A specialist motor maker supplies robot builders and sells spares through service dealers. It needs a fanless AC servo motor with a holding brake and a position sensor, to drive one axis of an industrial robot arm.

The motor bolts to a metal gearbox casting that carries heat away. Gearbox oil wets its front, and coolant spray and dust reach the rest. When power goes, the arm must stay put, without play. The drive must know the rotor's angle at switch-on and read the winding temperature; it accepts analogue or digital position sensors. A fitter must be able to turn the axis by hand with the brake released, and change the position sensor without drawing the rotor.

The maker turns, mills, grinds, presses, winds, impregnates, paints and tests. Its suppliers cast, forge, mould, extrude, bend sheet, cut gears, heat-treat and plate.

| Need | Target or limit |
|---|---|
| Volume | 5,000 a year |
| Continuous output, 40 °C air | 3.77 kW: 12 N m at 3,000 rpm |
| Peak torque | 30 N m |
| Drive | 600 V DC link; 8.9 A continuous, 24 A peak |
| Brake supply | 24 V DC |
| Holding torque, unpowered | At least 18 N m |
| Side load, middle of shaft end | 800 N |
| Bearing life at that load and 3,000 rpm | 20,000 h |
| Width | 160 mm |
| Height above shaft axis | 125 mm |
| Length behind mounting face | 300 mm |
| Mass | 18.5 kg |
| Protection | IP65 |
| Mounting | IEC 60072 FF165 spigot and bolt circle, 130 mm j6 and 165 mm; four 11 mm holes |
| Shaft end | 24 mm k6 × 50 mm, 8 × 7 × 40 mm key, M8 centre thread |
| Robot cables | One power and one signal plug, M23 × 1, arriving from the drive end |

## Design

## What the limits decide

At 3,000 rpm the shaft turns at 314 rad/s, so 12 N m is 3.77 kW. The side load acts 46.5 mm ahead of the front bearing's centre, and the bearings stand 209 mm apart. The front one carries 800 × 255.5 / 209 = 978 N, the rear one 178 N.

A full round FF165 flange is 200 mm across and breaks the 160 mm width limit. A 141 mm square flange holds the same four holes on its diagonals.

| Choice | Taken | Alternative, and why it loses |
|---|---|---|
| Body section | Square with recessed corners, 141 mm | A round tube must stay within 145 mm to clear the mounting bolts' heads; that leaves 7.5 mm of wall around the 130 mm front register, or 1.25 mm on each side of an M5 thread |
| Frame | Open tube, two end shields | A cast pot with 1.5° draft gains 238 × tan 1.5° = 6.2 mm of wall by its far end, about 1.1 kg in all |
| Frame metal | Aluminium | The housing alone is about 3.2 kg; in iron it is 8.3 kg and the motor reaches 23 kg |
| Winding | 12 tooth coils, 8 poles | A distributed winding spans 38 mm at each end turn, against about 17 mm, and its phases cross |
| Position sensor | Resolver | An optical encoder puts electronics beside a bearing expected near 100 °C |
| Brake | Permanent magnet, leaf-spring armature | A splined friction disc has play |

## Getting 12 N m from 8.9 A

The stack is 128 mm outside, 76 mm in the bore and 126 mm long. Each phase has four coils of 25 turns in series. I estimate 165 V induced per phase at full speed, so the gap torque is 3 × 165 × 8.9 / 314 = 14.0 N m. Iron loss and friction take about 0.57 N m, which leaves 13.4 N m at 8.9 A; 12 N m needs about 8.0 A. A 110 mm stack would save 16 mm of length and about 1.5 kg, but it induces only 144 V a phase and leaves 12.2 − 0.5 = 11.7 N m, slightly short. NdFeB loses about 0.12% of its flux per kelvin: if 165 V is the cold value, 100 K leaves 14.0 × 0.88 − 0.57 = 11.75 N m. It has to be worked out hot, and the stack lengthened if short. Voltage reserve, torque, heating and the fit of the tightly packed coils have to be tested.

Two 1.12 mm wires in parallel carry 8.9 / 1.97 = 4.5 A/mm². Stator flux alternates at 200 Hz, which calls for 0.35 mm sheet: eddy loss follows thickness squared, and 0.5 mm would double it. The rotor's flux is nearly steady, so 0.5 mm serves there.

Four rings of eight magnets sit on a 68 mm core. Twelve teeth and eight poles cog every 15°, so the four packs are stepped by 3.75°. Each 16 g magnet pulls outward with 56 N at full speed. Glue and a 0.4 mm glass bandage hold it, leaving a 0.6 mm running gap.

## Holding the stator in a hot tube

The core is 0.22 mm larger than its 128 mm seat. Aluminium outgrows steel by 128 × 11.4 × 10⁻⁶ = 0.00146 mm/K, so 0.07 mm of grip remains at 120 °C. Even a 6.5 mm wall then holds roughly 1,200 N m by friction, against 30 N m at peak. Mean cold hoop stress is about 70,000 × 0.22 / 128 = 120 MPa. 6063-T6 yields near 170 MPa, so the peak in the thinnest wall has to be worked out before release. At 180 °C the housing opens by 0.48 mm, enough for the core to drop in.

## One bearing sets the brake gap

The rear 6205 is fixed; the front 6206 floats against a 200 N wave spring. Brake body and armature hub bear on the two rings of the fixed bearing, which sets the 0.4 mm gap. With the front bearing fixed, a 70 K rise would move the armature by about 0.17 mm.

With 19.5 kN dynamic capacity, the 6206 lasts (19,500 / 978)³ million turns, or 44,000 h. A 6205 there would reach about 16,300 h.

The front seat opens by about 0.05 mm when warm, so an O-ring around the outer ring resists creep.

At the output keyway, treated as a plain 20 mm round, side load and peak torque together give about 39 MPa. Even a notch factor of 3 makes that 117 MPa, against a fatigue limit near 400 MPa for tempered 42CrMo4.

## Materials and processes at 5,000 a year

| Piece | Material | Process and what it asks |
|---|---|---|
| Housing | 6063-T6 | Extruded: constant outline; bored, tapped |
| Flange, rear shield | A356 | Gravity die-cast: draft, ribs, 1 mm stock on machined faces |
| Rear cover | A380 | Die-cast, then turned and threaded |
| Shaft | 42CrMo4 | Turned, milled, seal track hardened, seats ground with relief grooves |
| Stator sheets, 360 | M270-35A | Stamped; peg holes serve as pilots |
| Rotor sheets, 252 | M400-50A | Stamped; lightening holes serve as pilots |
| Balance discs, 2 | Brass C360 | Turned from hollow bar |
| End insulators, 2; wiring ring | PBT-GF30 V0 | Injection moulded: drafted walls, straight pull |
| Slot liners, 12 | PPSU | Film formed as a profile, cut |
| Slot wedges, 12 | PPSU | Extruded, cut |
| Resolver clamp plate | C45 | Stamped, zinc plated |

Over 3 million sheets a year justify two progressive dies.

Bearings, brake, resolver, magnets, seals, connectors, keys and fasteners are bought.

## Leads that let the resolver out

Angled M23 receptacles stand on the top flat and face the drive end, so the plugs lie over the body. Phase and winding-sensor leads plug into the wiring ring. Brake and resolver cables pass through windows in the rear shield to sockets on the resolver clamp plate. Removing the rear cover therefore reaches the resolver and its connectors. The earth lead ends under its own screw in the housing.

Behind a Pg 21 plug, the shaft ends in a 13 mm hexagon for turning the axis by hand.

## Order of assembly

1. Bond the stator sheets, insulate, wind, fit the wiring ring and impregnate.
2. Heat the housing and insert the stator from the front, down to its shoulder.
3. Fit the receptacles, connect earth, phases and sensor, then screw on the flange.
4. Build the rotor with both bearings, brake and rear shield. Press on the resolver rotor with the shaft's nose on an anvil, so no force crosses a bearing.
5. Guide this group in from behind, passing the cables through the windows.
6. Fit the shaft seal and key. Align and clamp the resolver stator, connect it, and close the cover and plug.

## Check against the brief

| Target | Verdict |
|---|---|
| 5,000 a year | Processes chosen for it; output to be proved |
| 12 N m at 8.9 A | Not shown with hot magnets: 14.0 − 0.57 = 13.4 N m estimated before their loss; to be worked out and tested |
| 3.77 kW at 3,000 rpm, 40 °C | Not shown: about 8.0 A estimated, before the magnets' loss; heat path to be worked out, heating to be tested |
| 30 N m at 24 A | To be tested; about 38 N m estimated in the gap, before saturation and the magnets' loss |
| 600 V link | To be tested: about 245 V a phase available, against an estimated 165 V induced plus the inductive drop |
| 24 V brake supply | Met: the coil is rated 24 V, 19 W |
| 18 N m holding, no play | No play: met by the leaf spring. Torque: rated 22 N m, but not shown hot; to be had from the supplier and tested |
| 800 N side load | Met: 117 MPa in the shaft, notch included, against about 400 MPa |
| 20,000 h bearings | Fatigue met at 44,000 h; grease life near 100 °C to be worked out and tested |
| Width 160 mm | Met: 141 mm |
| Height 125 mm | Met: 110.5 mm |
| Length 300 mm | Met: 283 mm, with plug |
| Mass 18.5 kg | Met: 17.9 kg |
| IP65 | To be tested; joints have O-rings, the shaft a lip seal, which must also prove tight against gearbox oil |
| FF165, shaft end, M23 | Met: spigot 130.00 mm, in j6; four 11 mm holes on 165 mm; shaft 24.01 × 50 mm, in k6, with 8 × 7 × 40 mm key and M8; two M23 × 1 |
| Rotor angle at switch-on | Met: the resolver is absolute within a turn |
| Winding temperature | Met: a Pt1000 sensor on one coil |
| Hand turning | Met: 13 mm hexagon, with 24 V on the brake |
| Sensor change, rotor in place | Resolver stator: met; pulling and refitting its pressed-on rotor are to be tested, with a tool, still to be designed, that spares the bearings |

Heat is the main risk. Losses at 12 N m are estimated at 279 W (180 W in iron and friction, 80 W in the winding, 19 W in the brake's coil), but the body's 0.14 m² sheds only about 87 W at 12 W/m²K and 52 K above air. The other 192 W must leave through the flange, so a poor mounting surface lowers the rating. How cool the gearbox casting must stay for that has to be worked out, and the buyer asked whether it does. The rear bearing shares the hot end with the brake. Both bearings sit directly in aluminium. The flange's hub root can hide casting porosity, so the first castings are sectioned there.

design.py (build123d, millimetres) builds the pieces and their assembly, and ends with product, the parts list, where each made piece names the folder of its shop programs. Its other words: bodies: what moves as one, the first standing still; joins: how the copies of a body hold; joints: a tree, each at 0 in the pose drawn; flexible: thin and springy; cables: drawn only; order: each copy with the way it comes from, and how far; show: about six seconds of the product at work; part_of: the larger machine; in_place: wound, tied or threaded where it sits; yearly: how many are made in a year; spec: the ratings, loads, sizes and flows of such a product; drives: what moves each axis. Part 1 of 2:

FILE: design.py
"""Fanless AC servo motor for a robot axis: 3.77 kW, 3,000 rpm, 12 N m, with holding brake and resolver.

Round pieces are built along z, which points to the drive end, with y up.
Stations (..._Z) are measured from the outer face of the rear shield.
"""
from functools import cache
from math import cos, degrees, radians, sin, sqrt, tan

from build123d import *


# Body
BODY = 141
FLAT_W = 94
EDGE_CHAMFER = 4
RECESS_CHAMFER = 6
AXIS_H = BODY / 2
SHIELD_T = 10
HOUSING_L, SEAM_CHAMFER = 238, 0.4
FLANGE_T = 16
FLANGE_Z = SHIELD_T + HOUSING_L
FACE_Z = FLANGE_Z + FLANGE_T
TIE_AT = (39, 61.5)  # four screws in a pinwheel tie each shield to the housing
TIE_SEAT_D, TIE_SEAT_DEPTH = 10, 5.5
PIN_AT = (TIE_AT[0], -TIE_AT[1])  # a spring pin clocks each shield
PIN_D, PIN_L, PIN_OUT, PIN_HOLE_D, PIN_HOLE_DEPTH = 6, 16, 4, 6.5, 5
EXTRUDED_BORE, REAR_REGISTER, FRONT_REGISTER = 124, 126, 130
REGISTER_L, REGISTER_PLAY = 8, 0.02  # H7/js7: the registers centre the rotor in the stator
RING_GROOVE_AT, RING_GROOVE_W, RING_GROOVE_DEPTH = 2.5, 2.8, 1.55  # for 2 mm cord
FACE_GROOVE_DEPTH = 1.15  # for 1.5 mm cord
STOCK, COVER_STOCK = 1, 0.5  # left on the cast faces that are machined: shields, cover
DRAFT, CAST_EDGE_R = 3, 1.5

# Flange, IEC 60072 FF165
BOLT_CIRCLE, BOLT_HOLE_D = 165, 11
SPIGOT_D, SPIGOT_H = 130, 3.5
EAR_T, EAR_R = 11, 15
SPOT_FACE_D, SPOT_FACE_DEPTH = 20, 1
FLANGE_DRAFT = 1.5
FLANGE_RIBS, RIB_T = 8, 3.2

# Rear boss, cover and plug
BOSS_FOOT_D, BOSS_D, BOSS_H = 108, 102, 4
COVER_D, COVER_T, COVER_SEAT_D = 91.5, 2.5, 92.2
COVER_Z = COVER_T - BOSS_H
COVER_SCREW_CIRCLE = 83
NECK_D, NECK_H = 34, 12
PG21_D, PG21_PITCH = 28.3, 1.588  # DIN 40430 Pg 21
PLUG_D, PLUG_T, PLUG_SLOT, PLUG_SLOT_ANGLE = 32.5, 3, (16.5, 1.6), 10
CUP_D, COVER_PILOT_D, COVER_RING_SEAT_D, PLUG_RING_SEAT_D = 72, 71.8, 76, 32

# Stator: 12 tooth coils
STATOR_D, STATOR_BORE, STACK_L = 128, 76, 126
STATOR_SHEET_T = 0.35  # thin, low-loss sheet, as its flux alternates at 200 Hz
STATOR_SHEET_COUNT = round(STACK_L / STATOR_SHEET_T)
STACK_Z = 101
STACK_MID_Z, STACK_END_Z = STACK_Z + STACK_L / 2, STACK_Z + STACK_L
SHRINK = 0.22  # the housing is heated to 180 C to take the stack, and grips it up to 170 C
TEETH, TOOTH_W, SLOT_MOUTH = 12, 10.5, 3
TIP_TOP, FLANK_START, SLOT_FLOOR, SLOT_R = 39.2, 40.5, 55.5, 1
PEG_CIRCLE, PEG_HOLE_D, PEG_D, PEGS = 118, 3, 2.6, 6
LINER_T, LINER_LIP = 0.5, 3.8
CUFF = 6  # liners and wedges pass each end of the stack by this: the creepage path from winding to core
LINER_L = STACK_L + 2 * CUFF
WEDGE_T, WEDGE_W, WEDGE_WEB = 0.8, 8, 1
INSULATOR_D, INSULATOR_T, INSULATOR_H, GUARD_H, SADDLE_R = 123, 2, 11, 12, 1.2
SADDLE_H = CUFF + SADDLE_R
COIL_START, COIL_GAP = 41, SLOT_MOUTH  # the winding needle runs between two coils
COIL_END = SLOT_FLOOR - LINER_T
SENSOR_ANGLE, SENSOR_Z, SENSOR_T, SENSOR_L = 120, STACK_Z - SADDLE_H - 4.5, 3.6, 4

# Wiring ring: a channel for the links of each phase, one for the phase starts and the star point, one for the sensor leads
SKIRT_L, RING_FLOOR, CHANNEL_DEPTH, CHANNEL_WALL, CHANNEL_PITCH = 5, 1.5, 4.5, 1.4, 4
RING_Z = STACK_Z - INSULATOR_H - SKIRT_L
CHANNELS = *LINK_RADII, TERMINAL_R, SENSOR_R = [42.5 + k * CHANNEL_PITCH for k in range(5)]
TAB_ANGLES, TAB_W, TAB_L, TAB_PLAY = (30, 150, 270), 6, 3, 0.15
FIRST_COILS, PHASE_ANGLE, STAR_ANGLE = (90, 60, 30), 60, 346  # U, V, W; their socket; their crimp
WIRE_D, WIRE_SLOT, WIRE_SLOT_AT = 1.6, (2, 5.6), 4.7
START_SLOT_L = 3.2  # the two wires of phase V rise side by side to their terminal
STAR_CRIMP = (5, 7, 4.2)  # DIN 46341 sleeve for 6 mm2, closed on six stripped wires
STAR_R, STAR_POCKET_L = 53, 12

# Keyed, latching connectors inside the motor: width, height, length of the socket, length of the plug's grip
PHASE_PLUG, TWO_POLE_PLUG, RESOLVER_PLUG = (21, 9, 12, 8), (8, 6.5, 9, 5), (9, 6.5, 9, 5)
PHASE_PITCH, TWO_POLE_PITCH, POST_D = 6.35, 3, 2.5

# Rotor: 8 poles
CORE_D, CORE_SEAT_D, PRESS = 68, 36, 0.06
SHEET_T = 0.5
SHEETS = round(STACK_L / SHEET_T)
POLES, TILES, MAGNET_T, MAGNET_W, MAGNET_L = 8, 4, 3, 22, 31.3
TILE_PITCH, PACK_SHEETS = STACK_L / TILES, SHEETS // TILES
SKEW_STEP = 3.75  # four packs, each with its ring of magnets, are stepped by a quarter of the 15 degree cogging period
SKEWS = [(k - (TILES - 1) / 2) * SKEW_STEP for k in range(TILES)]
INDEX_CIRCLE, INDEX_D = 56, 3
NIB_W, NIB_H, NIB_R = 3.4, 0.8, 0.3
CORE_HOLE_CIRCLE, CORE_HOLE_D = 49, 8
BANDAGE_T = 0.4
DISC_D, DISC_T, DISC_CHAMFER = 70, 4, 0.5

# Bearings (bore, outside, width, outside of the inner ring, ball) and their neighbours
REAR_BEARING, REAR_BEARING_Z = (25, 52, 15, 33.6, 7.9), 26
FRONT_BEARING, FRONT_BEARING_Z = (30, 62, 16, 40.2, 9.5), 234.5
BEARING_FIT = 0.01
REAR_CLIP, FRONT_CLIP = (23.9, 1.2, 3), (28.6, 1.5, 3.5)  # DIN 471: groove, thickness, width
SHIM_D, SHIM_T = 32, 0.5  # chosen to leave no end play between brake hub, rear bearing and retaining ring
WAVE_H, WAVE_T = 2.5, 0.5
CREEP_GROOVE_D, CREEP_GROOVE_W = 64.4, 2  # an O-ring of 1.5 mm cord keeps the floating outer ring from turning in its warm seat
SEAL, SEAL_WEB_D = (28, 47, 7), 42
SEAL_SETBACK = 1.5  # the seal's boss stays behind the shaft's shoulder, clear of a pinion's hub
SEAL_Z = FACE_Z - SEAL_SETBACK - 0.5 - SEAL[2]

# Brake
BRAKE_PILOT = 2  # the rear bearing stands proud of its seat and centres the brake
BRAKE_Z = REAR_BEARING_Z + REAR_BEARING[2] - BRAKE_PILOT
BEARING_NIP = 0.2  # the brake stops short of the shield's hub, so its screws clamp the outer ring
HUB_END_Z = BRAKE_Z - BEARING_NIP
HUB_SHRINK = 0.02
BRAKE_D, BRAKE_L, BRAKE_BODY_L, BRAKE_GAP = 92, 34, 26, 0.4
BRAKE_SCREW_CIRCLE, BRAKE_SCREW_SEAT = 64, 17
BRAKE_KEY_L, BRAKE_KEY_Z = 20, 59
VARISTOR_D, VARISTOR_T = 12, 4.4

# Resolver
RESOLVER_FLANGE_D, RESOLVER_BODY_D, RESOLVER_PILOT_D, RESOLVER_BORE = 52.4, 48, 46, 17
RESOLVER_Z, RESOLVER_FLANGE_Z, RESOLVER_SEAT_Z, RESOLVER_END_Z = 1, 17, 20, 22
CLAMP_NIP = 0.2  # the flange stands proud of the cup's floor: the plate's bore bears on it, and its rim on the floor
CUP_FLOOR_Z = RESOLVER_FLANGE_Z + CLAMP_NIP
TOLERANCE_RING_D, TOLERANCE_RING_L, TOLERANCE_RING_Z = 15.5, 10, 6
CLAMP_D, CLAMP_BORE, CLAMP_T, CLAMP_SCREW_CIRCLE = 69, 48.6, 2, 61
WINDOW_W, WINDOW_R, WINDOW_SWEEP, WINDOW_Z = 10, 39, 16, 6
WINDOWS = RESOLVER_WINDOW, SUPPLY_WINDOW, BRAKE_WINDOW = 111, 69, -69  # by these the cables reach their plugs under the cover
CUP_PLUG_R, RESOLVER_PLUG_ANGLE, BRAKE_PLUG_ANGLE, CUP_POSTS = 29.5, 180, 0, (1.5, 7.5)

# Earth screw, in the housing's bore; it leans so that a straight driver reaches it from the open rear end
EARTH_R, EARTH_ANGLE, EARTH_Z, EARTH_LEAN, EARTH_SEAT_D = 66.6, 30, 30, 45, 10

# Shaft, with an IEC 60072 end, DIN 6885 keyways and a DIN 332 M8 centre
OUTPUT_D, OUTPUT_L = 24, 50
NOSE_Z = FACE_Z + OUTPUT_L
KEY_W, KEY_H, KEYWAY_DEPTH, OUTPUT_KEY_L = 8, 7, 4, 40
KEYWAY_FIT = 0.02  # P9
OUTPUT_KEY_Z = FACE_Z + OUTPUT_L / 2
TAIL_Z, HEX_AF, HEX_L = -10, 13, 9
COLLAR_D, NECKING_D = 39, 34
RELIEF_W, RELIEF_DEPTH = 2, 0.25

# Receptacles, M23 x 1: (x, station), as seen from the drive end
RECEPTACLES = POWER_AT, SIGNAL_AT = (25, 35.5), (-25, 41.5)
BASE_W, BASE_T, BASE_SCREWS = 26, 3, 20
COLUMN_D, COLUMN_H, SEAM_H, COLUMN_FLAT = 25.4, 40, 12, 12
MOUTH_H, COLLAR_L, MOUTH_L, MOUTH_D = 27, 14, 27, 23
ELBOW_SCREW_AT, ELBOW_RIB = (0, -14.4), (7.5, 17.5)
LEAD_HOLE_D, LEAD_HOLE_DEPTH = 16, 19
SLEEVE_BORE, SLEEVE_WALL, SLEEVE_L = 14.3, 1, 18
INSERT_D, INSERT_AT, INSERT_L = 18, 12, 7
BARREL_SUNK, PIN_FREE, EARTH_FIRST = 2.5, 6, 1.5  # the power crimps lie inside the insert; the earth pin makes first
EARTH_PIN, *LIVE_PINS = POWER_PINS = [(5 * cos(radians(a)), 5 * sin(radians(a))) for a in range(0, 360, 60)]
SIGNAL_PINS = [(r * cos(radians(a)), r * sin(radians(a))) for r, step in ((6, 40), (2.4, 120)) for a in range(90, 450, step)]

# Tapped holes: diameter, pitch, depth of thread, depth drilled
TIE_TAP = (5, 0.8, 13, 15)
COVER_TAP = (4, 0.7, 9, 11)
BRAKE_TAP = (4, 0.7, 9.5, 11)
CLAMP_TAP = (3, 0.5, 7.5, 8.5)
EARTH_TAP = (4, 0.7, 8.5, 10)
BASE_TAP = (3, 0.5, 5.8, 6.7)
NOSE_TAP = (8, 1.25, 19, 24)
CLEARANCE = {3: 3.4, 4: 4.5, 5: 5.5}

UP = (Align.CENTER, Align.CENTER, Align.MIN)
DOWN = (Align.CENTER, Align.CENTER, Align.MAX)


def polar(radius, angle):
    return radius * cos(radians(angle)), radius * sin(radians(angle))


def turned(point, angle):
    c, s = cos(radians(angle)), sin(radians(angle))
    return point[0] * c - point[1] * s, point[0] * s + point[1] * c, *point[2:]


def four(point):
    return [turned(point, a) for a in range(0, 360, 90)]


def diagonals(circle):
    return four(polar(circle / 2, 45))


def rising(height, angle=DRAFT):
    """How far a drafted wall of that height leans."""
    return height * tan(radians(angle))


TIES = four(TIE_AT)
EARTH_SEAT = Rot(0, 0, EARTH_ANGLE) * Location((EARTH_R, 0, EARTH_Z), (0, -90 - EARTH_LEAN, 0))  # z toward the driver, x along the lug


def outline(points, plane=Plane.XY):
    """A closed outline; a third number rounds that corner."""
    with BuildSketch(plane) as sketch:
        with BuildLine():
            Polyline(*[p[:2] for p in points], close=True)
        make_face()
        for radius in sorted({p[2] for p in points if len(p) > 2}):
            corners = [Vector(p[:2]) for p in points if p[2:] == (radius,)]
            fillet([v for v in sketch.vertices() if any((Vector(v) - c).length < 1e-4 for c in corners)], radius)
    return sketch.sketch


def section(points):
    """Half a section (radius, z), to be revolved."""
    return outline(points, Plane.XZ)


def cross(inset=0.0):
    """The body's outline: a square with four recessed corners."""
    a, b, lean = BODY / 2 - inset, FLAT_W / 2 - inset, inset * (2 - sqrt(2))
    edge, floor = EDGE_CHAMFER - lean, RECESS_CHAMFER + lean
    quarter = [(a, b - edge), (a - edge, b), (b + floor, b), (b, b + floor), (b, a - edge), (b - edge, a)]
    return [turned(p, angle) for angle in range(0, 360, 90) for p in quarter]


def drilled(d, depth, point=140):
    """A blind hole from z = 0 downward, with the drill's point."""
    with BuildPart() as hole:
        revolve(section([(0, 0), (d / 2, 0), (d / 2, -depth), (0, -depth - d / 2 / tan(radians(point / 2)))]), Axis.Z)
    return hole.part


def tapped(d, pitch, thread, depth):
    with BuildPart() as hole:
        add(drilled(round(d - pitch, 1), depth))
        Cylinder(d / 2, thread, align=DOWN)
    return hole.part


def facing_rear(z):
    return Plane((0, 0, z), x_dir=(1, 0, 0), z_dir=(0, 0, -1))


# ---------------------------------------------------------------- housing and shields

HOUSING_OUTLINE = [(*p, 1) for p in cross()]
STATOR_SEAT = (STACK_Z - SHIELD_T, HOUSING_L - REGISTER_L - 2)


def base_screws(at):
    return [(at[0] + x, at[1] + z) for x, z in four((BASE_SCREWS / 2, BASE_SCREWS / 2))]


def housing_bore():
    rear, seat, front = REAR_REGISTER / 2, STATOR_D / 2, FRONT_REGISTER / 2
    start, end = STATOR_SEAT
    return [(rear + 0.6, 0), (rear, 1.5), (rear, start), (seat + 0.3, start), (seat + 0.3, start + 1), (seat, start + RELIEF_W),
            (seat, end - 2), (front, end), (front, HOUSING_L - 1.5), (front + 0.6, HOUSING_L)]


def make_housing():
    with BuildPart() as housing:
        extrude(outline(HOUSING_OUTLINE), HOUSING_L)
        chamfer(housing.edges().group_by(Axis.Z)[0], SEAM_CHAMFER)
        for z, turn in ((0, 180), (HOUSING_L, 0)):
            with Locations(*[Location((*p, z), (turn, 0, 0)) for p in TIES]):
                add(tapped(*TIE_TAP), mode=Mode.SUBTRACT)
            with Locations(Location((*PIN_AT, z), (turn, 0, 0))):
                add(drilled(PIN_D, PIN_L - PIN_OUT), mode=Mode.SUBTRACT)
        with Locations(Pos(0, 0, -SHIELD_T) * EARTH_SEAT):
            Cylinder(EARTH_SEAT_D / 2, 2 * EARTH_SEAT_D, align=UP, mode=Mode.SUBTRACT)
            add(tapped(*EARTH_TAP), mode=Mode.SUBTRACT)
        revolve(section([(0, 0), *housing_bore(), (0, HOUSING_L)]), Axis.Z, mode=Mode.SUBTRACT)
        for at in RECEPTACLES:  # the seats of the bases stay unpainted, which earths the shells
            with Locations(Location((at[0], BODY / 2, at[1] - SHIELD_T), (-90, 0, 0))):
                CounterSinkHole(LEAD_HOLE_D / 2, LEAD_HOLE_D / 2 + 0.3, LEAD_HOLE_DEPTH, 90)
            with Locations(*[Location((x, BODY / 2, z - SHIELD_T), (-90, 0, 0)) for x, z in base_screws(at)]):
                add(tapped(*BASE_TAP), mode=Mode.SUBTRACT)
    return housing.part


def register(d):
    """The turned outline of a shield's register with its O-ring groove, from the joint face (z = 0) to the tip."""
    r, root = (d - REGISTER_PLAY) / 2, d / 2 - RING_GROOVE_DEPTH
    a, b = RING_GROOVE_AT, RING_GROOVE_AT + RING_GROOVE_W
    return [(r, 0), (r, a), (root, a), (root, b), (r, b), (r, REGISTER_L - 1), (r - 0.6, REGISTER_L)]


SHIELD_PARTING = SHIELD_T + STOCK
SHIELD_WALL, CUP_BACK_Z, CORE_TIP_Z = 5, 22, 30


def rib(inner, outer, foot, height):
    """A drafted rib along +x that stands on the web at z = foot, with a fillet at its root and a rounded crest."""
    root, sunk = RIB_T / 2 + rising(abs(height)), foot - height / abs(height)
    side = [(root + 2, sunk), (root + 2, foot), (root, foot, CAST_EDGE_R), (RIB_T / 2, foot + height, 1)]
    with BuildPart() as web:
        extrude(outline([*side, *[(-p[0], *p[1:]) for p in reversed(side)]], Plane.YZ.offset(inner)), outer - inner, dir=(1, 0, 0))
    return web.part


@cache
def rear_shield_casting():
    ring, tip = REAR_REGISTER / 2 + STOCK, SHIELD_T + REGISTER_L + STOCK
    cup, seat, pilot = CUP_D / 2 - STOCK, REAR_BEARING[1] / 2 - STOCK, RESOLVER_PILOT_D / 2 - STOCK
    hub_end, recess, floor = HUB_END_Z + STOCK, COVER_SEAT_D / 2 - STOCK, CUP_FLOOR_Z - STOCK
    with BuildPart() as casting:
        extrude(outline([(*p, CAST_EDGE_R) for p in cross()], Plane.XY.offset(SHIELD_PARTING)), -SHIELD_PARTING, taper=DRAFT)
        fillet(casting.faces().sort_by(Axis.Z)[0].edges(), 1)
        Cylinder(ring - 2, SHIELD_PARTING, align=UP, mode=Mode.SUBTRACT)
        # The boss, and behind it resolver cup, register ring and bearing hub, which is cast shut to carry a riser
        revolve(section([
            (ring, 0), (BOSS_FOOT_D / 2 - 0.5, 0, 1.5), (BOSS_D / 2, -BOSS_H, 1), (recess, -BOSS_H), (recess - 0.1, COVER_Z - STOCK, 1),
            (cup + 0.3, COVER_Z - STOCK), (cup - 0.4, floor, 2), (pilot + 0.3, floor), (pilot - 0.5, CORE_TIP_Z, 4), (0, CORE_TIP_Z),
            (0, hub_end), (seat + 5.8, hub_end), (seat + 6.5, CUP_BACK_Z, 2), (cup + 5, CUP_BACK_Z, 3), (cup + 5.7, SHIELD_WALL, 3),
            (ring - 6.2, SHIELD_WALL, 3), (ring - 5.5, tip), (ring - 0.15, tip), (ring + 0.15, SHIELD_PARTING, 1), (ring + 2, SHIELD_PARTING), (ring + 2, 1)]), Axis.Z)
        # Bosses and ribs
        for places, foot, top, d in ((diagonals(BRAKE_SCREW_CIRCLE), CUP_BACK_Z - 3, hub_end, 9), (diagonals(COVER_SCREW_CIRCLE), 1, 13, 8.5)):
            with Locations(*[(*p, foot) for p in places]):
                Cone(d / 2 + rising(top - foot, 2), d / 2, top - foot, align=UP)
        with PolarLocations(0, 4, 45):
            add(rib(cup + 3, ring - 3, SHIELD_WALL, 6))
    return casting.part


def shield_bore():
    """Turned from the inner side: bearing seat, shoulder and resolver pilot."""
    seat, pilot = REAR_BEARING[1] / 2, RESOLVER_PILOT_D / 2 + 0.02
    return [(seat + 0.5, HUB_END_Z), (seat, HUB_END_Z - 1), (seat, REAR_BEARING_Z), (pilot, REAR_BEARING_Z), (pilot, RESOLVER_SEAT_Z)]


def shield_cup():
    """Turned from the outer side: cover seat, O-ring seat, cup and resolver seat."""
    ring, flange, pilot = COVER_RING_SEAT_D / 2, RESOLVER_FLANGE_D / 2 + 0.3, RESOLVER_PILOT_D / 2 + 0.02
    return [(COVER_SEAT_D / 2, -BOSS_H), (COVER_SEAT_D / 2, COVER_Z), (ring, COVER_Z), (ring, COVER_Z + FACE_GROOVE_DEPTH), (CUP_D / 2, COVER_Z + FACE_GROOVE_DEPTH),
            (CUP_D / 2, CUP_FLOOR_Z), (flange, CUP_FLOOR_Z), (flange, RESOLVER_SEAT_Z), (pilot + 0.4, RESOLVER_SEAT_Z), (pilot, RESOLVER_SEAT_Z + 0.4)]


def make_rear_shield():
    tip = SHIELD_T + REGISTER_L
    with BuildPart() as shield:
        add(rear_shield_casting())
        revolve(section([*[(r, z + SHIELD_T) for r, z in register(REAR_REGISTER)], (57, tip), (57, HUB_END_Z), (0, HUB_END_Z), (0, 50), (BODY, 50), (BODY, SHIELD_T)]), Axis.Z, mode=Mode.SUBTRACT)
        revolve(section([(0, HUB_END_Z), *shield_bore(), (0, RESOLVER_SEAT_Z)]), Axis.Z, mode=Mode.SUBTRACT)
        revolve(section([(0, -BOSS_H), *shield_cup(), (0, RESOLVER_SEAT_Z + 0.4)]), Axis.Z, mode=Mode.SUBTRACT)
        with Locations(*TIES):
            Cylinder(TIE_SEAT_D / 2, TIE_SEAT_DEPTH, align=UP, mode=Mode.SUBTRACT)
            Cylinder(CLEARANCE[5] / 2, SHIELD_T, align=UP, mode=Mode.SUBTRACT)
        with Locations(facing_rear(COVER_Z)), Locations(*diagonals(COVER_SCREW_CIRCLE)):
            add(tapped(*COVER_TAP), mode=Mode.SUBTRACT)
        with Locations(facing_rear(CUP_FLOOR_Z)), Locations(*diagonals(CLAMP_SCREW_CIRCLE)):
            add(tapped(*CLAMP_TAP), mode=Mode.SUBTRACT)
        with Locations(*[(*p, HUB_END_Z) for p in diagonals(BRAKE_SCREW_CIRCLE)]):
            add(tapped(*BRAKE_TAP), mode=Mode.SUBTRACT)
        with Locations((*PIN_AT, SHIELD_T)):
            add(drilled(PIN_HOLE_D, PIN_HOLE_DEPTH), mode=Mode.SUBTRACT)
        with BuildSketch(Plane.XY.offset(WINDOW_Z)):
            for angle in WINDOWS:
                with BuildLine(mode=Mode.PRIVATE) as middle:
                    CenterArc((0, 0), WINDOW_R, angle - WINDOW_SWEEP / 2, WINDOW_SWEEP)
                SlotArc(middle.wire(), WINDOW_W)
        extrude(amount=HUB_END_Z, dir=(0, 0, 1), mode=Mode.SUBTRACT)
    return shield.part


EAR_BACK = FLANGE_T - EAR_T
HUB_TIP = FRONT_BEARING_Z - FLANGE_Z - 1
SPRING_SEAT = FRONT_BEARING_Z + FRONT_BEARING[2] + WAVE_H - FLANGE_Z
SEAL_SEAT = SEAL_Z - FLANGE_Z
SEAL_BOSS = FLANGE_T - SEAL_SETBACK
CREEP_RING_Z = FRONT_BEARING_Z + FRONT_BEARING[2] / 2
WEB = (4.5, 9)


@cache
def flange_casting():
    ring, face, tip = FRONT_REGISTER / 2 + STOCK, FLANGE_T + STOCK, -REGISTER_L - STOCK
    seat, seal = FRONT_BEARING[1] / 2 - STOCK, SEAL[1] / 2 - STOCK
    with BuildPart() as casting:
        with Locations((0, 0, face)):  # the ears blend into the body, and are then trimmed to the square
            Box(BOLT_CIRCLE, BOLT_CIRCLE, face - EAR_BACK, align=DOWN)
        extrude(outline([(*p, CAST_EDGE_R + 0.5) for p in cross()], Plane.XY.offset(face)), -face - STOCK, taper=FLANGE_DRAFT)
        fillet(casting.faces().filter_by(Plane.XY).sort_by(Axis.Z)[1].inner_wires()[0].edges(), CAST_EDGE_R)
        with BuildSketch(Plane.XY.offset(face)):
            RectangleRounded(BODY, BODY, EAR_R)
        extrude(amount=-face - STOCK, taper=FLANGE_DRAFT, mode=Mode.INTERSECT)
        Cylinder(ring - 2, 3 * FLANGE_T, mode=Mode.SUBTRACT)
        # Register ring, spigot, web and hub, which is cast shut to carry a riser
        revolve(section([
            (ring + 2, -STOCK), (ring + 0.15, -STOCK, 1), (ring - 0.15, tip), (ring - 5, tip), (ring - 5.7, WEB[0], 3), (seat + 6.3, WEB[0], 3), (seat + 5.6, HUB_TIP - STOCK),
            (seat + 0.3, HUB_TIP - STOCK), (seat - 0.4, SPRING_SEAT - STOCK, 1.5), (0, SPRING_SEAT - STOCK),
            (0, SEAL_BOSS + STOCK), (seal + 5.5, SEAL_BOSS + STOCK), (seal + 5.9, WEB[1], 3), (ring - 5.7, WEB[1], 3),
            (ring - 5.2, face + SPIGOT_H), (ring - 0.1, face + SPIGOT_H), (ring + 0.1, face, 1), (ring + 2, face)]), Axis.Z)
        with PolarLocations(0, FLANGE_RIBS):  # ribs on both sides of the web, staggered
            add(rib(seat + 3, ring - 3, WEB[0] + 0.1, -6.5))
        with PolarLocations(0, FLANGE_RIBS, 180 / FLANGE_RIBS):
            add(rib(seal + 3, ring - 3, WEB[1] - 0.1, 5))
    return casting.part


def flange_bore():
    """Turned from the inner side: bearing seat, spring seat, web."""
    seat = FRONT_BEARING[1] / 2 + 0.005
    return [(seat + 0.6, HUB_TIP), (seat, HUB_TIP + 1), (seat, SPRING_SEAT), (SEAL_WEB_D / 2, SPRING_SEAT), (SEAL_WEB_D / 2, SEAL_SEAT)]


def seal_seat():
    return [(SEAL[1] / 2 + 0.4, SEAL_BOSS), (SEAL[1] / 2, SEAL_BOSS - 1), (SEAL[1] / 2, SEAL_SEAT)]


def spigot():
    return [(SPIGOT_D / 2, FLANGE_T), (SPIGOT_D / 2, FLANGE_T + SPIGOT_H - 0.6), (SPIGOT_D / 2 - 0.6, FLANGE_T + SPIGOT_H)]


def make_flange():
    top = FLANGE_T + SPIGOT_H
    with BuildPart() as flange:
        add(flange_casting())
        revolve(section([*[(r, -z) for r, z in register(FRONT_REGISTER)], (57, -REGISTER_L), (57, HUB_TIP), (0, HUB_TIP), (0, -20), (BODY, -20), (BODY, 0)]), Axis.Z, mode=Mode.SUBTRACT)
        revolve(section([(0, HUB_TIP), *flange_bore(), (0, SEAL_SEAT)]), Axis.Z, mode=Mode.SUBTRACT)
        revolve(section([*spigot(), (57, top), (57, SEAL_BOSS), *seal_seat(), (0, SEAL_SEAT), (0, 30), (BODY, 30), (BODY, FLANGE_T)]), Axis.Z, mode=Mode.SUBTRACT)
        with Locations(*[(*p, EAR_BACK) for p in diagonals(BOLT_CIRCLE)]):
            Cylinder(BOLT_HOLE_D / 2, EAR_T, align=UP, mode=Mode.SUBTRACT)
            with Locations((0, 0, SPOT_FACE_DEPTH)):
                Cylinder(SPOT_FACE_D / 2, EAR_BACK, align=DOWN, mode=Mode.SUBTRACT)
        with Locations((0, 0, CREEP_RING_Z - FLANGE_Z)):
            Cylinder(CREEP_GROOVE_D / 2, CREEP_GROOVE_W, mode=Mode.SUBTRACT)
        with Locations(*[(*p, FLANGE_T) for p in TIES]):
            CounterBoreHole(CLEARANCE[5] / 2, TIE_SEAT_D / 2, TIE_SEAT_DEPTH)
        with Locations(Location((*PIN_AT, 0), (180, 0, 0))):
            add(drilled(PIN_HOLE_D, PIN_HOLE_DEPTH), mode=Mode.SUBTRACT)
    return flange.part


NECK_TOP = COVER_T + NECK_H
COVER_PILOT_L = 2.5


@cache
def cover_casting():
    """z = 0 is the face that lies on the shield, and z points to the rear."""
    core, pilot, neck = (PG21_D - PG21_PITCH) / 2 - 0.3, COVER_PILOT_D / 2 + COVER_STOCK, NECK_D / 2
    with BuildPart() as casting:
        revolve(section([
            (COVER_D / 2 + 0.4, -COVER_STOCK), (COVER_D / 2 + 0.27, COVER_T), (neck + 0.3, COVER_T, 1.5), (neck, NECK_TOP + COVER_STOCK),
            (core, NECK_TOP + COVER_STOCK), (core - 0.35, NECK_TOP / 2), (core, 0), (pilot - 3, 0, 0.8), (pilot - 2.8, -COVER_PILOT_L - COVER_STOCK),
            (pilot - 0.15, -COVER_PILOT_L - COVER_STOCK), (pilot, -COVER_STOCK, 1)]), Axis.Z)
    return casting.part


def cover_rim():
    pilot = COVER_PILOT_D / 2
    return [(pilot - 0.5, -COVER_PILOT_L), (pilot, 0.5 - COVER_PILOT_L), (pilot, 0), (COVER_D / 2, 0), (COVER_D / 2, COVER_T)]


def make_cover():
    with BuildPart() as cover:
        add(cover_casting())
        revolve(section([(0, -COVER_PILOT_L), *cover_rim(), (COVER_D, COVER_T), (COVER_D, -10), (0, -10)]), Axis.Z, mode=Mode.SUBTRACT)
        with Locations((0, 0, NECK_TOP)):
            Cylinder(NECK_D, 2, align=UP, mode=Mode.SUBTRACT)
            CounterBoreHole(PG21_D / 2, PLUG_RING_SEAT_D / 2, FACE_GROOVE_DEPTH)
        with Locations(*diagonals(COVER_SCREW_CIRCLE)):
            Hole(CLEARANCE[4] / 2)
    return cover.part


CUP_POST_HOLES = [turned((CUP_PLUG_R, way * (RESOLVER_PLUG[2] - 2 - z)), angle) for angle, way in ((RESOLVER_PLUG_ANGLE, -1), (BRAKE_PLUG_ANGLE, 1)) for z in CUP_POSTS]


def make_clamp_plate():
    with BuildPart() as plate:
        with BuildSketch():
            Circle(CLAMP_D / 2)
            Circle(CLAMP_BORE / 2, mode=Mode.SUBTRACT)
            with Locations(*diagonals(CLAMP_SCREW_CIRCLE)):
                Circle(CLEARANCE[3] / 2, mode=Mode.SUBTRACT)
            with Locations(*CUP_POST_HOLES):
                Circle(POST_D / 2, mode=Mode.SUBTRACT)
        extrude(amount=CLAMP_T)
    return plate.part


# ---------------------------------------------------------------- stator

HALF_SLOT = 180 / TEETH


def slot_side():
    """One side of a slot that lies along +x: mouth, tip, flank and floor."""
    return [(TIP_TOP, -SLOT_MOUTH / 2), turned((FLANK_START, TOOTH_W / 2), -HALF_SLOT), turned((SLOT_FLOOR, TOOTH_W / 2), -HALF_SLOT), (SLOT_FLOOR / cos(radians(HALF_SLOT)), 0)]


def slot(angle):
    tip, flank, corner, apex = slot_side()
    side = [(STATOR_BORE / 2 - 1.5, tip[1], 0.3), (*tip, 0.3), (*flank, SLOT_R), (*corner, SLOT_R)]
    return [turned(p, angle) for p in (*side, (*apex, SLOT_R), *[(x, -y, r) for x, y, r in reversed(side)])]


SLOTS = [slot(HALF_SLOT * (2 * k + 1)) for k in range(TEETH)]
PEG_PLACES = [polar(PEG_CIRCLE / 2, 360 / PEGS * k) for k in range(PEGS)]


def make_stator_lamination():
    with BuildPart() as lamination:
        with BuildSketch():
            Circle((STATOR_D + SHRINK) / 2)
            Circle(STATOR_BORE / 2, mode=Mode.SUBTRACT)
            with PolarLocations(0, TEETH):
                add(outline(SLOTS[0]), mode=Mode.SUBTRACT)
            with Locations(*PEG_PLACES):
                Circle(PEG_HOLE_D / 2, mode=Mode.SUBTRACT)
        extrude(amount=STATOR_SHEET_T)
    return lamination.part


def liner_path():
    """The corners of the slot wall that a liner lies on, from lip to lip."""
    tip, flank, corner, apex = slot_side()
    lip = Vector(flank) + (Vector(tip) - Vector(flank)).normalized() * LINER_LIP
    side = [(lip.X, lip.Y), flank, corner]
    return [*side, apex, *[(x, -y) for x, y in reversed(side)]]


def make_slot_liner():
    with BuildPart() as liner:
        with BuildSketch():
            with BuildLine():
                FilletPolyline(*liner_path(), radius=SLOT_R)
                offset(amount=LINER_T, side=Side.LEFT)
            make_face()
        extrude(amount=LINER_L)
    return liner.part


def make_slot_wedge():
    """Its head lies on the liner's lips and shuts the slot; its web stands between the two phases."""
    tip, flank, _, apex = (Vector(p) for p in slot_side())
    along = (flank - tip).normalized()
    lip = tip + Vector(-along.Y, along.X) * LINER_T

    def on_lip(y):
        return lip.X + (y + lip.Y) * along.X / -along.Y

    edge, mouth, web = WEDGE_W / 2, SLOT_MOUTH / 2, WEDGE_WEB / 2
    side = [(on_lip(mouth), mouth), (on_lip(edge), edge), (on_lip(edge) + WEDGE_T, edge, 0.3), (on_lip(mouth) + WEDGE_T, mouth), (on_lip(mouth) + WEDGE_T, web, 0.5), (apex.X - 1.5 * LINER_T, web, 0.3)]
    with BuildPart() as wedge:
        extrude(outline([*side, *[(x, -y, *r) for x, y, *r in reversed(side)]]), LINER_L, dir=(0, 0, 1))
    return wedge.part


GUARD_X = COIL_START - 1.6
SADDLE_X, SADDLE_L = (GUARD_X + SLOT_FLOOR) / 2, SLOT_FLOOR - GUARD_X


def make_end_insulator():
    outer = INSULATOR_D / 2
    lean = rising(INSULATOR_H - INSULATOR_T, 1)
    with BuildPart() as tooth:  # the wire turns over a hollow saddle, and a guard keeps it off the rotor
        with BuildSketch(Plane.XY.offset(INSULATOR_T)):
            with Locations((SADDLE_X, 0)):
                Rectangle(SADDLE_L, TOOTH_W - 0.2)
        extrude(amount=SADDLE_H - INSULATOR_T, taper=1)
        fillet(tooth.edges().group_by(Axis.Z)[-1].filter_by(Axis.X), SADDLE_R - 0.1)
        with BuildSketch(Plane.XY.offset(INSULATOR_T)):
            with Locations((GUARD_X, 0)):
                RectangleRounded(1.8, TOOTH_W, 0.5)
        extrude(amount=GUARD_H - INSULATOR_T, taper=1)
    with BuildPart() as insulator:
        with BuildSketch():
            Circle(outer)
            Circle(STATOR_BORE / 2 + 0.3, mode=Mode.SUBTRACT)
            with PolarLocations(0, TEETH):
                add(outline(SLOTS[0]), mode=Mode.SUBTRACT)
        extrude(amount=INSULATOR_T)
        revolve(section([(outer, INSULATOR_T), (outer - lean, INSULATOR_H), (outer - 2 + lean, INSULATOR_H), (outer - 2, INSULATOR_T)]), Axis.Z)
        with PolarLocations(0, TEETH):
            add(tooth.part)
        with BuildSketch():
            with PolarLocations(SADDLE_X - 0.5, TEETH):
                RectangleRounded(SADDLE_L - 3, TOOTH_W - 2 * INSULATOR_T, 1)
        extrude(amount=SADDLE_H - INSULATOR_T, taper=1, mode=Mode.SUBTRACT)
        with BuildSketch(Plane.XY.offset(INSULATOR_H - TAB_L - 0.5)):  # notches for the wiring ring's tabs
            with Locations(*[Location(polar(outer - 1, a), a) for a in TAB_ANGLES]):
                Rectangle(4, TAB_W + TAB_PLAY)
        extrude(amount=TAB_L + 1, taper=-1, mode=Mode.SUBTRACT)
        with Locations(*PEG_PLACES):
            Cylinder(PEG_D / 2, 2.5, align=DOWN)
    return insulator.part


def beside(angle, radius, side):
    """The angle that lies so many millimetres further round at that radius."""
    return angle + degrees(side / radius)


# Coil ends in the ring: tooth, channel, and the way they run along it
LINKS = [(a, a + 90, radius) for first, radius in zip(FIRST_COILS, LINK_RADII) for a in range(first, first + 270, 90)]
OUTER_STARTS = [(first, TERMINAL_R, 1 if first < PHASE_ANGLE else -1) for first in FIRST_COILS[::2]]
STAR_ENDS = [(first + 270, TERMINAL_R, 1 if first + 270 < STAR_ANGLE else -1) for first in FIRST_COILS]
COIL_ENDS = [*[end for a, b, radius in LINKS for end in ((a, radius, 1), (b, radius, -1))], *OUTER_STARTS, *STAR_ENDS]
# Sockets on the ring, x outward: their middle, their terminals and their posts
PHASE_TAILS, SENSOR_TAILS = [(TERMINAL_R, k * PHASE_PITCH) for k in (1, 0, -1)], [(SENSOR_R - 0.2, k * TWO_POLE_PITCH / 2) for k in (1, -1)]
PHASE_POSTS, SENSOR_POSTS = [(SENSOR_R - 0.7, k * 9) for k in (1, -1)], [(TERMINAL_R, k * 2.5) for k in (1, -1)]
SENSOR_SOCKET_R, RING_POST_D = TERMINAL_R + CHANNEL_PITCH / 2, 1.6


def make_wiring_ring():
    """z = 0 is the face toward the coils; the channels are open to the rear."""
    half, lean = CHANNEL_WALL / 2, rising(CHANNEL_DEPTH, 1)
    walls = [CHANNELS[0] + (k - 0.5) * CHANNEL_PITCH for k in range(len(CHANNELS) + 1)]
    crest, rim = -RING_FLOOR - CHANNEL_DEPTH, walls[-1]
    comb = [p for r in walls for p in ((r - half, -RING_FLOOR, 0.2), (r - half + lean, crest), (r + half - lean, crest), (r + half, -RING_FLOOR, 0.2))]
    with BuildPart() as ring:
        revolve(section([(walls[0] - half - lean, 0), *comb[1:-1], (rim + half + lean, 0), (rim + half - lean, SKIRT_L), (rim - half + lean, SKIRT_L), (rim - half, 0, 0.3)]), Axis.Z)
        with BuildSketch(Plane.XY.offset(SKIRT_L)):
            with Locations(*[Location(polar(rim - 0.05, a), a) for a in TAB_ANGLES]):
                Rectangle(CHANNEL_WALL - 0.3, TAB_W)
        extrude(amount=TAB_L, taper=1)
        with BuildSketch(Plane.XY.offset(-RING_FLOOR)):  # barriers between the phase terminals
            with Locations(*[Location(polar(TERMINAL_R, a), a) for a in (beside(PHASE_ANGLE, TERMINAL_R, k * PHASE_PITCH / 2) for k in (1, -1))]):
                Rectangle(CHANNEL_PITCH, CHANNEL_WALL)
        extrude(amount=-CHANNEL_DEPTH, taper=1)
        with BuildSketch(Plane.XY.offset(-RING_FLOOR)):  # the star crimp's pocket opens into the next channel, where no link runs
            with Locations(Location(polar(TERMINAL_R - CHANNEL_PITCH / 2, STAR_ANGLE), STAR_ANGLE)):
                Rectangle(CHANNEL_PITCH, STAR_POCKET_L)
        extrude(amount=-CHANNEL_DEPTH, taper=-1, mode=Mode.SUBTRACT)
        with BuildSketch():  # the ways of the coil ends and sensor leads, and holes for the sockets' posts
            with Locations(*[Location(polar(r, beside(a, r, way * WIRE_SLOT_AT)), beside(a, r, way * WIRE_SLOT_AT)) for a, r, way in COIL_ENDS]):
                RectangleRounded(*WIRE_SLOT, 0.8)
            with Locations(Location(polar(TERMINAL_R, PHASE_ANGLE), PHASE_ANGLE)):
                RectangleRounded(WIRE_SLOT[0], START_SLOT_L, 0.8)
            with Locations(*[turned((SENSOR_R, y), SENSOR_ANGLE) for _, y in SENSOR_TAILS]):
                Circle(WIRE_SLOT[0] / 2 - 0.05)
            with Locations(*[turned(p, PHASE_ANGLE) for p in PHASE_POSTS], *[turned(p, SENSOR_ANGLE) for p in SENSOR_POSTS]):
                Circle(RING_POST_D / 2)
        extrude(amount=-RING_FLOOR, mode=Mode.SUBTRACT)
    return ring.part


def make_star_crimp():
    """As crimped."""
    with BuildPart() as crimp:
        Box(*STAR_CRIMP, align=DOWN)
        fillet(crimp.edges().filter_by(Axis.Y), 0.5)
    return crimp.part


def coil_build(x):
    """Thickness of the winding at x along the tooth."""
    return x * tan(radians(HALF_SLOT)) - COIL_GAP / 2 - TOOTH_W / 2 - LINER_T


def make_coil():
    width, length = TOOTH_W + 2 * LINER_T, STACK_L + 2 * SADDLE_H
    with BuildPart() as coil:
        for x in (COIL_START, COIL_END):
            with BuildSketch(Plane.YZ.offset(x)):
                RectangleRounded(width + 2 * coil_build(x), length + 2 * coil_build(x), coil_build(x) + SADDLE_R)
        loft(ruled=True)
        with BuildSketch(Plane.YZ.offset(COIL_START)):
            RectangleRounded(width, length, SADDLE_R)
        extrude(amount=COIL_END - COIL_START, mode=Mode.SUBTRACT)
        chamfer([edge for end in coil.faces().filter_by(Plane.YZ) for edge in end.inner_wires()[0].edges()], 0.5)
    return coil.part


def make_temperature_sensor():
    """The chip in its two shrink sleeves."""
    with BuildPart() as sensor:
        Box(SENSOR_T, 10, SENSOR_L, align=(Align.MIN, Align.CENTER, Align.CENTER))
        fillet(sensor.edges().filter_by(Axis.Z).group_by(Axis.X)[-1], 1.5)
    return sensor.part


# ---------------------------------------------------------------- rotor

COLLAR_Z = STACK_END_Z + DISC_T
REAR_CLIP_Z = REAR_BEARING_Z - SHIM_T - REAR_CLIP[1]
FRONT_CLIP_Z = FRONT_BEARING_Z + FRONT_BEARING[2]
# Steps of the shaft: diameter, from, to, and whether it is ground
REAR_STEPS = [(15, TAIL_Z, RESOLVER_Z - 1, False), (RESOLVER_BORE - 0.03, RESOLVER_Z - 1, RESOLVER_END_Z - 1, False),
              (REAR_BEARING[0] + BEARING_FIT, RESOLVER_END_Z - 1, BRAKE_Z + BRAKE_L, True), (NECKING_D, BRAKE_Z + BRAKE_L, STACK_Z - DISC_T - 3, False),
              (CORE_SEAT_D + PRESS, STACK_Z - DISC_T - 3, COLLAR_Z, True)]
FRONT_STEPS = [(FRONT_BEARING[0] + BEARING_FIT, FRONT_BEARING_Z, SEAL_Z - 0.5, True), (SEAL[0], SEAL_Z - 0.5, FACE_Z, True), (OUTPUT_D + BEARING_FIT, FACE_Z, NOSE_Z, True)]
# Grooves: root diameter, from, to
GROOVES = [(TOLERANCE_RING_D, TOLERANCE_RING_Z - 0.1, TOLERANCE_RING_Z + TOLERANCE_RING_L + 0.1), (REAR_CLIP[0], REAR_CLIP_Z, REAR_CLIP_Z + REAR_CLIP[1] + 0.1),
           (FRONT_CLIP[0], FRONT_CLIP_Z, FRONT_CLIP_Z + FRONT_CLIP[1] + 0.1),
           *[(round(d) - 2 * RELIEF_DEPTH, b - RELIEF_W, b) for d, a, b, ground in REAR_STEPS if ground],
           *[(round(d) - 2 * RELIEF_DEPTH, a, a + RELIEF_W) for d, a, b, ground in FRONT_STEPS[::2]]]
KEYWAYS = [(REAR_BEARING[0], BRAKE_KEY_Z, BRAKE_KEY_L), (OUTPUT_D, OUTPUT_KEY_Z, OUTPUT_KEY_L)]
LEAD_IN = 0.6
NOSE_CENTRE_D, TAIL_CENTRE_D = 10, 5


def stepped(steps, way, stock=0):
    """The shaft's outline from one end (way: +1 from the tail) up to the collar, with stock on the ground seats; each step has a lead-in."""
    points, below, last = [], 0, 0
    for d, a, b, ground in steps[::way]:
        start, end = (a, b)[::way]
        r, extra = d / 2, stock * ground
        lead = r - below if r - below < 2 * LEAD_IN else LEAD_IN
        if lead != LEAD_IN:
            points[-1] = (below + last, start + way * last)
        else:
            points.append((r - lead, start))
        points += [(r + extra, start + way * (lead + extra)), (r + extra, end)]
        below, last = r, extra
    return points


def make_shaft():
    with BuildPart() as shaft:
        revolve(section([(0, TAIL_Z + TAIL_CENTRE_D / 2 / tan(radians(30))), (TAIL_CENTRE_D / 2, TAIL_Z), *stepped(REAR_STEPS, 1),
                         (COLLAR_D / 2, COLLAR_Z), (COLLAR_D / 2, FRONT_BEARING_Z), *stepped(FRONT_STEPS, -1)[::-1],
                         (NOSE_CENTRE_D / 2, NOSE_Z), (0, NOSE_Z - NOSE_CENTRE_D / 2 / tan(radians(30)))]), Axis.Z)
        for root, a, b in GROOVES:
            revolve(section([(root / 2, a), (COLLAR_D, a), (COLLAR_D, b), (root / 2, b)]), Axis.Z, mode=Mode.SUBTRACT)
        with Locations((0, 0, NOSE_Z)):
            add(tapped(*NOSE_TAP), mode=Mode.SUBTRACT)
        with BuildSketch(Plane.XY.offset(TAIL_Z)):
            Circle(HEX_AF)
            RegularPolygon(HEX_AF / 2, 6, major_radius=False, mode=Mode.SUBTRACT)
        extrude(amount=HEX_L, mode=Mode.SUBTRACT)
        for d, middle, length in KEYWAYS:
            with BuildSketch(Plane((0, d / 2 - KEYWAY_DEPTH, middle), x_dir=(0, 0, 1), z_dir=(0, 1, 0))):
                SlotOverall(length, KEY_W - KEYWAY_FIT)
            extrude(amount=KEY_H, mode=Mode.SUBTRACT)
    return shaft.part


POLE_ANGLES = [360 / POLES * k for k in range(POLES)]
CORE_HOLES = [polar(CORE_HOLE_CIRCLE / 2, a) for a in POLE_ANGLES]
# Each pack is turned a quarter further than the last; a rod through one index hole of each then sets the skew.
PACK_ANGLES = [skew - 90 * k for k, skew in enumerate(SKEWS)]
INDEX_HOLES = [polar(INDEX_CIRCLE / 2, 180 / POLES - a) for a in PACK_ANGLES]
MAGNET_ANGLES = [a + skew for skew in SKEWS for a in POLE_ANGLES]


def make_rotor_lamination():
    with BuildPart() as lamination:
        with BuildSketch():
            Circle(CORE_D / 2)
            with PolarLocations(CORE_D / 2, POLES, 180 / POLES):  # nibs locate the magnets
                RectangleRounded(2 * NIB_H, NIB_W, NIB_R)
            Circle(CORE_SEAT_D / 2, mode=Mode.SUBTRACT)
            with Locations(*CORE_HOLES):
                Circle(CORE_HOLE_D / 2, mode=Mode.SUBTRACT)
            with Locations(*INDEX_HOLES):
                Circle(INDEX_D / 2, mode=Mode.SUBTRACT)
        extrude(amount=SHEET_T)
    return lamination.part


def make_balance_disc():  # each rotor gets its own balancing holes, which are left out
    with BuildPart() as disc:
        Cylinder(DISC_D / 2, DISC_T, align=UP)
        Hole(CORE_SEAT_D / 2)
        chamfer(disc.edges().filter_by(GeomType.CIRCLE), DISC_CHAMFER)
    return disc.part


def make_magnet():
    with BuildPart() as magnet:
        with BuildSketch():
            Circle(CORE_D / 2 + MAGNET_T)
            Circle(CORE_D / 2, mode=Mode.SUBTRACT)
            Rectangle(CORE_D, MAGNET_W, align=(Align.MIN, Align.CENTER), mode=Mode.INTERSECT)
        extrude(amount=MAGNET_L / 2, both=True)
    return magnet.part

def make_bandage():
    with BuildPart() as bandage:
        Cylinder(CORE_D / 2 + MAGNET_T + BANDAGE_T, STACK_L, align=UP)
        Hole(CORE_D / 2 + MAGNET_T)
    return bandage.part


# ---------------------------------------------------------------- bought units and standard parts

def make_inner_ring(bore, outside, width, shoulder, ball):
    with BuildPart() as ring:
        Cylinder(shoulder / 2, width, align=UP)
        Hole(bore / 2)
        with Locations((0, 0, width / 2)):
            Torus((bore + outside) / 4, ball / 2 + 0.03, mode=Mode.SUBTRACT)
    return ring.part


def make_outer_ring(bore, outside, width, shoulder, ball):
    """With its seals and its row of balls."""
    with BuildPart() as ring:
        Cylinder(outside / 2, width, align=UP)
        chamfer(ring.edges().filter_by(GeomType.CIRCLE), 0.3)
        Hole(shoulder / 2 + 0.25)
        with Locations((0, 0, width / 2)):
            Torus((bore + outside) / 4, ball / 2)
    return ring.part


def make_retaining_ring(groove, thickness, width):
    with BuildPart() as ring:
        with BuildSketch():
            with Locations((0, -width / 5)):
                Circle(groove / 2 + 0.8 * width)
            with Locations(*[polar(groove / 2 + 2, 90 + a) for a in (-14, 14)]):
                Circle(2.3)
                Circle(1, mode=Mode.SUBTRACT)
            Circle(groove / 2, mode=Mode.SUBTRACT)
            Rectangle(2.4, groove, align=(Align.CENTER, Align.MIN), mode=Mode.SUBTRACT)
        extrude(amount=thickness)
    return ring.part


def make_shim():
    with BuildPart() as shim:
        Cylinder(SHIM_D / 2, SHIM_T, align=UP)
        Hole(REAR_BEARING[0] / 2 + 0.05)
    return shim.part


def make_wave_spring():
    swing = (WAVE_H + 0.2 - WAVE_T) / 2  # drawn 0.1 into each face that it presses
    with BuildPart() as spring:
        with BuildLine() as rims:
            for radius in (25.5, 30.5):
                Spline(*[(*polar(radius, a), swing * (1 + cos(radians(4 * a))) - 0.1) for a in range(0, 360, 9)], periodic=True)
        extrude(Face.make_surface_from_curves(*rims.edges()), WAVE_T, dir=(0, 0, 1))
    return spring.part


def make_shaft_seal():
    """DIN 3760 A; the lip points to the gearbox oil."""
    lip, outside, width = SEAL[0] / 2 - 0.15, SEAL[1] / 2 + 0.1, SEAL[2]
    with BuildPart() as seal:
        revolve(section([(lip + 1.2, 0), (outside - 0.5, 0), (outside, 1), (outside, width), (outside - 2, width), (outside - 2, 2), (lip + 3, 2),
                         (lip + 3, width - 1), (lip + 1, width - 1), (lip, width - 2), (lip, width - 2.6), (lip + 1.2, 2.4)]), Axis.Z)
    return seal.part


def make_o_ring(bore, cord):
    with BuildPart() as ring:
        Torus((bore + cord) / 2, cord / 2)
    return ring.part


def make_brake_body():
    recess = REAR_BEARING[1] / 2 + 0.01
    with BuildPart() as body:
        revolve(section([(recess + 0.4, 0), (BRAKE_D / 2 - 0.5, 0), (BRAKE_D / 2, 0.5), (BRAKE_D / 2, BRAKE_BODY_L), (43, BRAKE_BODY_L), (43, BRAKE_BODY_L - 1.5),
                         (37, BRAKE_BODY_L - 1.5), (37, BRAKE_BODY_L), (20, BRAKE_BODY_L), (20, BRAKE_PILOT + 1), (23, BRAKE_PILOT + 1), (23, BRAKE_PILOT),
                         (recess, BRAKE_PILOT), (recess, 0.4)]), Axis.Z)
        with Locations(*[(*p, BRAKE_BODY_L) for p in diagonals(BRAKE_SCREW_CIRCLE)]):
            CounterBoreHole(CLEARANCE[4] / 2, 4, BRAKE_BODY_L - BRAKE_SCREW_SEAT)
    return body.part


def make_brake_armature():
    """Hub and body bear on the two rings of one bearing, which sets the gap."""
    bore, nose, face = (REAR_BEARING[0] + BEARING_FIT - HUB_SHRINK) / 2, BRAKE_PILOT, BRAKE_BODY_L + BRAKE_GAP
    with BuildPart() as armature:
        revolve(section([(bore + 0.5, nose), (16.7, nose), (16.7, nose + 2), (19, nose + 3), (19, face + 4.2), (31, face + 4.2), (31, face + 3.7), (26, face + 3.7), (26, face), (BRAKE_D / 2, face),
                         (BRAKE_D / 2, face + 3.7), (38, face + 3.7), (38, BRAKE_L), (bore + 0.5, BRAKE_L), (bore, BRAKE_L - 0.5), (bore, nose + 0.5)]), Axis.Z)
        flank = [(KEY_W / 2, 0), (KEY_W / 2, BRAKE_L - 1.5), (KEY_W / 2 + 0.5, BRAKE_L)]  # keyway with a lead-in
        extrude(section([*flank, *[(-x, z) for x, z in reversed(flank)]]), bore + 3.3, dir=(0, 1, 0), mode=Mode.SUBTRACT)
    return armature.part


def make_varistor():
    with BuildPart() as varistor:
        Cylinder(VARISTOR_D / 2, VARISTOR_T, align=UP)
        fillet(varistor.edges().filter_by(GeomType.CIRCLE), 1.2)
    return varistor.part


def make_resolver_stator():
    body, flange, pilot = RESOLVER_BODY_D / 2, RESOLVER_FLANGE_D / 2, RESOLVER_PILOT_D / 2
    with BuildPart() as stator:
        revolve(section([(17.5, RESOLVER_Z), (body - 2, RESOLVER_Z, 1.5), (body - 2, RESOLVER_Z + 4), (body, RESOLVER_Z + 4), (body, RESOLVER_FLANGE_Z), (flange, RESOLVER_FLANGE_Z),
                         (flange, RESOLVER_SEAT_Z), (pilot, RESOLVER_SEAT_Z), (pilot, RESOLVER_END_Z + 0.6), (pilot - 0.4, RESOLVER_END_Z + 1), (16.4, RESOLVER_END_Z + 1),
                         (16.4, RESOLVER_Z + 4), (17.5, RESOLVER_Z + 4)]), Axis.Z)
    return stator.part


def make_resolver_rotor():
    bore, end = RESOLVER_BORE / 2, RESOLVER_END_Z - 1
    with BuildPart() as rotor:
        revolve(section([(bore, RESOLVER_Z), (11, RESOLVER_Z), (11, RESOLVER_Z + 1), (15, RESOLVER_Z + 1, 1.2), (15, RESOLVER_Z + 4), (16, RESOLVER_Z + 4), (16, 11), (14, 11),
                         (14, 14), (16, 14), (16, end), (bore + 0.6, end), (bore, end - 0.6)]), Axis.Z)
    return rotor.part


def make_tolerance_ring():
    with BuildPart() as ring:
        Cylinder(RESOLVER_BORE / 2 + 0.03, TOLERANCE_RING_L, align=UP)
        Hole(TOLERANCE_RING_D / 2 - 0.03)
        Box(1.5, RESOLVER_BORE, TOLERANCE_RING_L, align=(Align.CENTER, Align.MIN, Align.MIN), mode=Mode.SUBTRACT)
    return ring.part


def make_key(length):
    with BuildPart() as key:
        with BuildSketch(Plane((0, 0, 0), x_dir=(0, 0, 1), z_dir=(0, 1, 0))):
            SlotOverall(length, KEY_W)
        extrude(amount=KEY_H)
        chamfer(key.edges().group_by(Axis.Y)[-1], 0.3)
    return key.part


def make_spring_pin():
    with BuildPart() as pin:
        Cylinder(PIN_D / 2, PIN_L, align=UP)
        chamfer(pin.edges().filter_by(GeomType.CIRCLE), 0.5)
        Hole(PIN_D / 2 - 1.2)
        Box(0.5, PIN_D, PIN_L, align=(Align.CENTER, Align.MIN, Align.MIN), mode=Mode.SUBTRACT)
    return pin.part


def make_cap_screw(d, length, head, socket):
    with BuildPart() as screw:
        revolve(section([(0, -length), (0.38 * d, -length), (d / 2, 0.12 * d - length), (d / 2, 0), (head / 2, 0), (head / 2, 0.9 * d), (head / 2 - 0.08 * d, d), (0, d)]), Axis.Z)
        with BuildSketch(Plane.XY.offset(d)):
            RegularPolygon(socket / 2, 6, major_radius=False)
        extrude(amount=-0.55 * d, mode=Mode.SUBTRACT)
    return screw.part


def make_pan_screw(d, length, head, height):
    with BuildPart() as screw:
        with BuildSketch(Plane.XZ):
            with BuildLine():
                Polyline((0.3 * head, height), (0, height), (0, -length), (0.38 * d, -length), (d / 2, 0.12 * d - length), (d / 2, 0), (head / 2, 0), (head / 2, 0.45 * height))
                RadiusArc((0.3 * head, height), (head / 2, 0.45 * height), 0.6 * height + 0.6)
            make_face()
        revolve(axis=Axis.Z)
        for angle in (0, 90):
            extrude(outline([(-0.55 * d, height), (0.55 * d, height), (0.12 * d, 0.4 * height), (-0.12 * d, 0.4 * height)], Plane.XZ.rotated((0, 0, angle))), 0.11 * d, both=True, mode=Mode.SUBTRACT)
    return screw.part


LUG_T = 0.8


def make_earth_lug():
    with BuildPart() as lug:
        with BuildSketch():
            Circle(4)
            Rectangle(4, 8, align=(Align.CENTER, Align.MIN))
            Circle(4.3 / 2, mode=Mode.SUBTRACT)
        extrude(amount=LUG_T)
        with Locations(Location((0, 6, 2), (-90, 0, 0))):
            Cylinder(2, 5, align=UP)
    return lug.part


WASHER_T = 0.5


def make_lock_washer():
    with BuildPart() as washer:
        with BuildSketch():
            Circle(4)
            Circle(4.3 / 2, mode=Mode.SUBTRACT)
            with PolarLocations(4, 11):
                Rectangle(2, 0.4, mode=Mode.SUBTRACT)
        extrude(amount=WASHER_T)
    return washer.part


def make_lead_sleeve():
    with BuildPart() as sleeve:
        Cylinder(SLEEVE_BORE / 2 + SLEEVE_WALL, SLEEVE_L, align=DOWN)
        Hole(SLEEVE_BORE / 2)
    return sleeve.part


# A connector mates along z, from its socket's wire end at z = 0, with its latch toward +y.
SOCKET_WALL, SOCKET_FLOOR, PLUG_PLAY, LATCH_W, LATCH_T, BARB = 0.9, 3, 0.1, 3, 0.8, 0.5


def keyed(width, height):
    """The section of a plug's nose: one corner is cut off, so that it goes in one way only."""
    w, h = width / 2, height / 2
    return outline([(-w, -h), (w - 1.5, -h), (w, 1.5 - h), (w, h), (-w, h)])


def socket_housing(width, height, length):
    with BuildPart() as housing:
        Box(width, height, length, align=UP)
        fillet(housing.edges().filter_by(Axis.Z), 0.5)
        with BuildSketch(Plane.XY.offset(SOCKET_FLOOR)):
            add(keyed(width - 2 * SOCKET_WALL, height - 2 * SOCKET_WALL))
        extrude(amount=length, mode=Mode.SUBTRACT)
        extrude(outline([(height / 2, length - 3), (height / 2 + BARB + PLUG_PLAY, length - 3), (height / 2, length - 1)], Plane.YZ), LATCH_W / 2, both=True)
    return housing.part


def make_ring_socket(size, radius, tails, posts):
    """It lies on the wiring ring's walls; its terminals reach into a channel, and its posts into the floor."""
    with BuildPart() as socket:
        add(socket_housing(*size[:3]))
        with Locations(*[(y, x - radius) for x, y in tails]):
            Box(1.2, 1.2, CHANNEL_DEPTH - 0.3, align=DOWN)
        with Locations(*[(y, x - radius) for x, y in posts]):
            Cylinder(RING_POST_D / 2 - 0.03, CHANNEL_DEPTH + RING_FLOOR, align=DOWN)
    return socket.part


def make_cup_socket(size):
    """It lies on the resolver's clamp plate, with two posts in it."""
    with BuildPart() as socket:
        add(socket_housing(*size[:3]))
        with Locations(*[Location((0, -size[1] / 2, z), (90, 0, 0)) for z in CUP_POSTS]):
            Cylinder(POST_D / 2 + 0.02, CLAMP_T - 0.2, align=UP)
    return socket.part
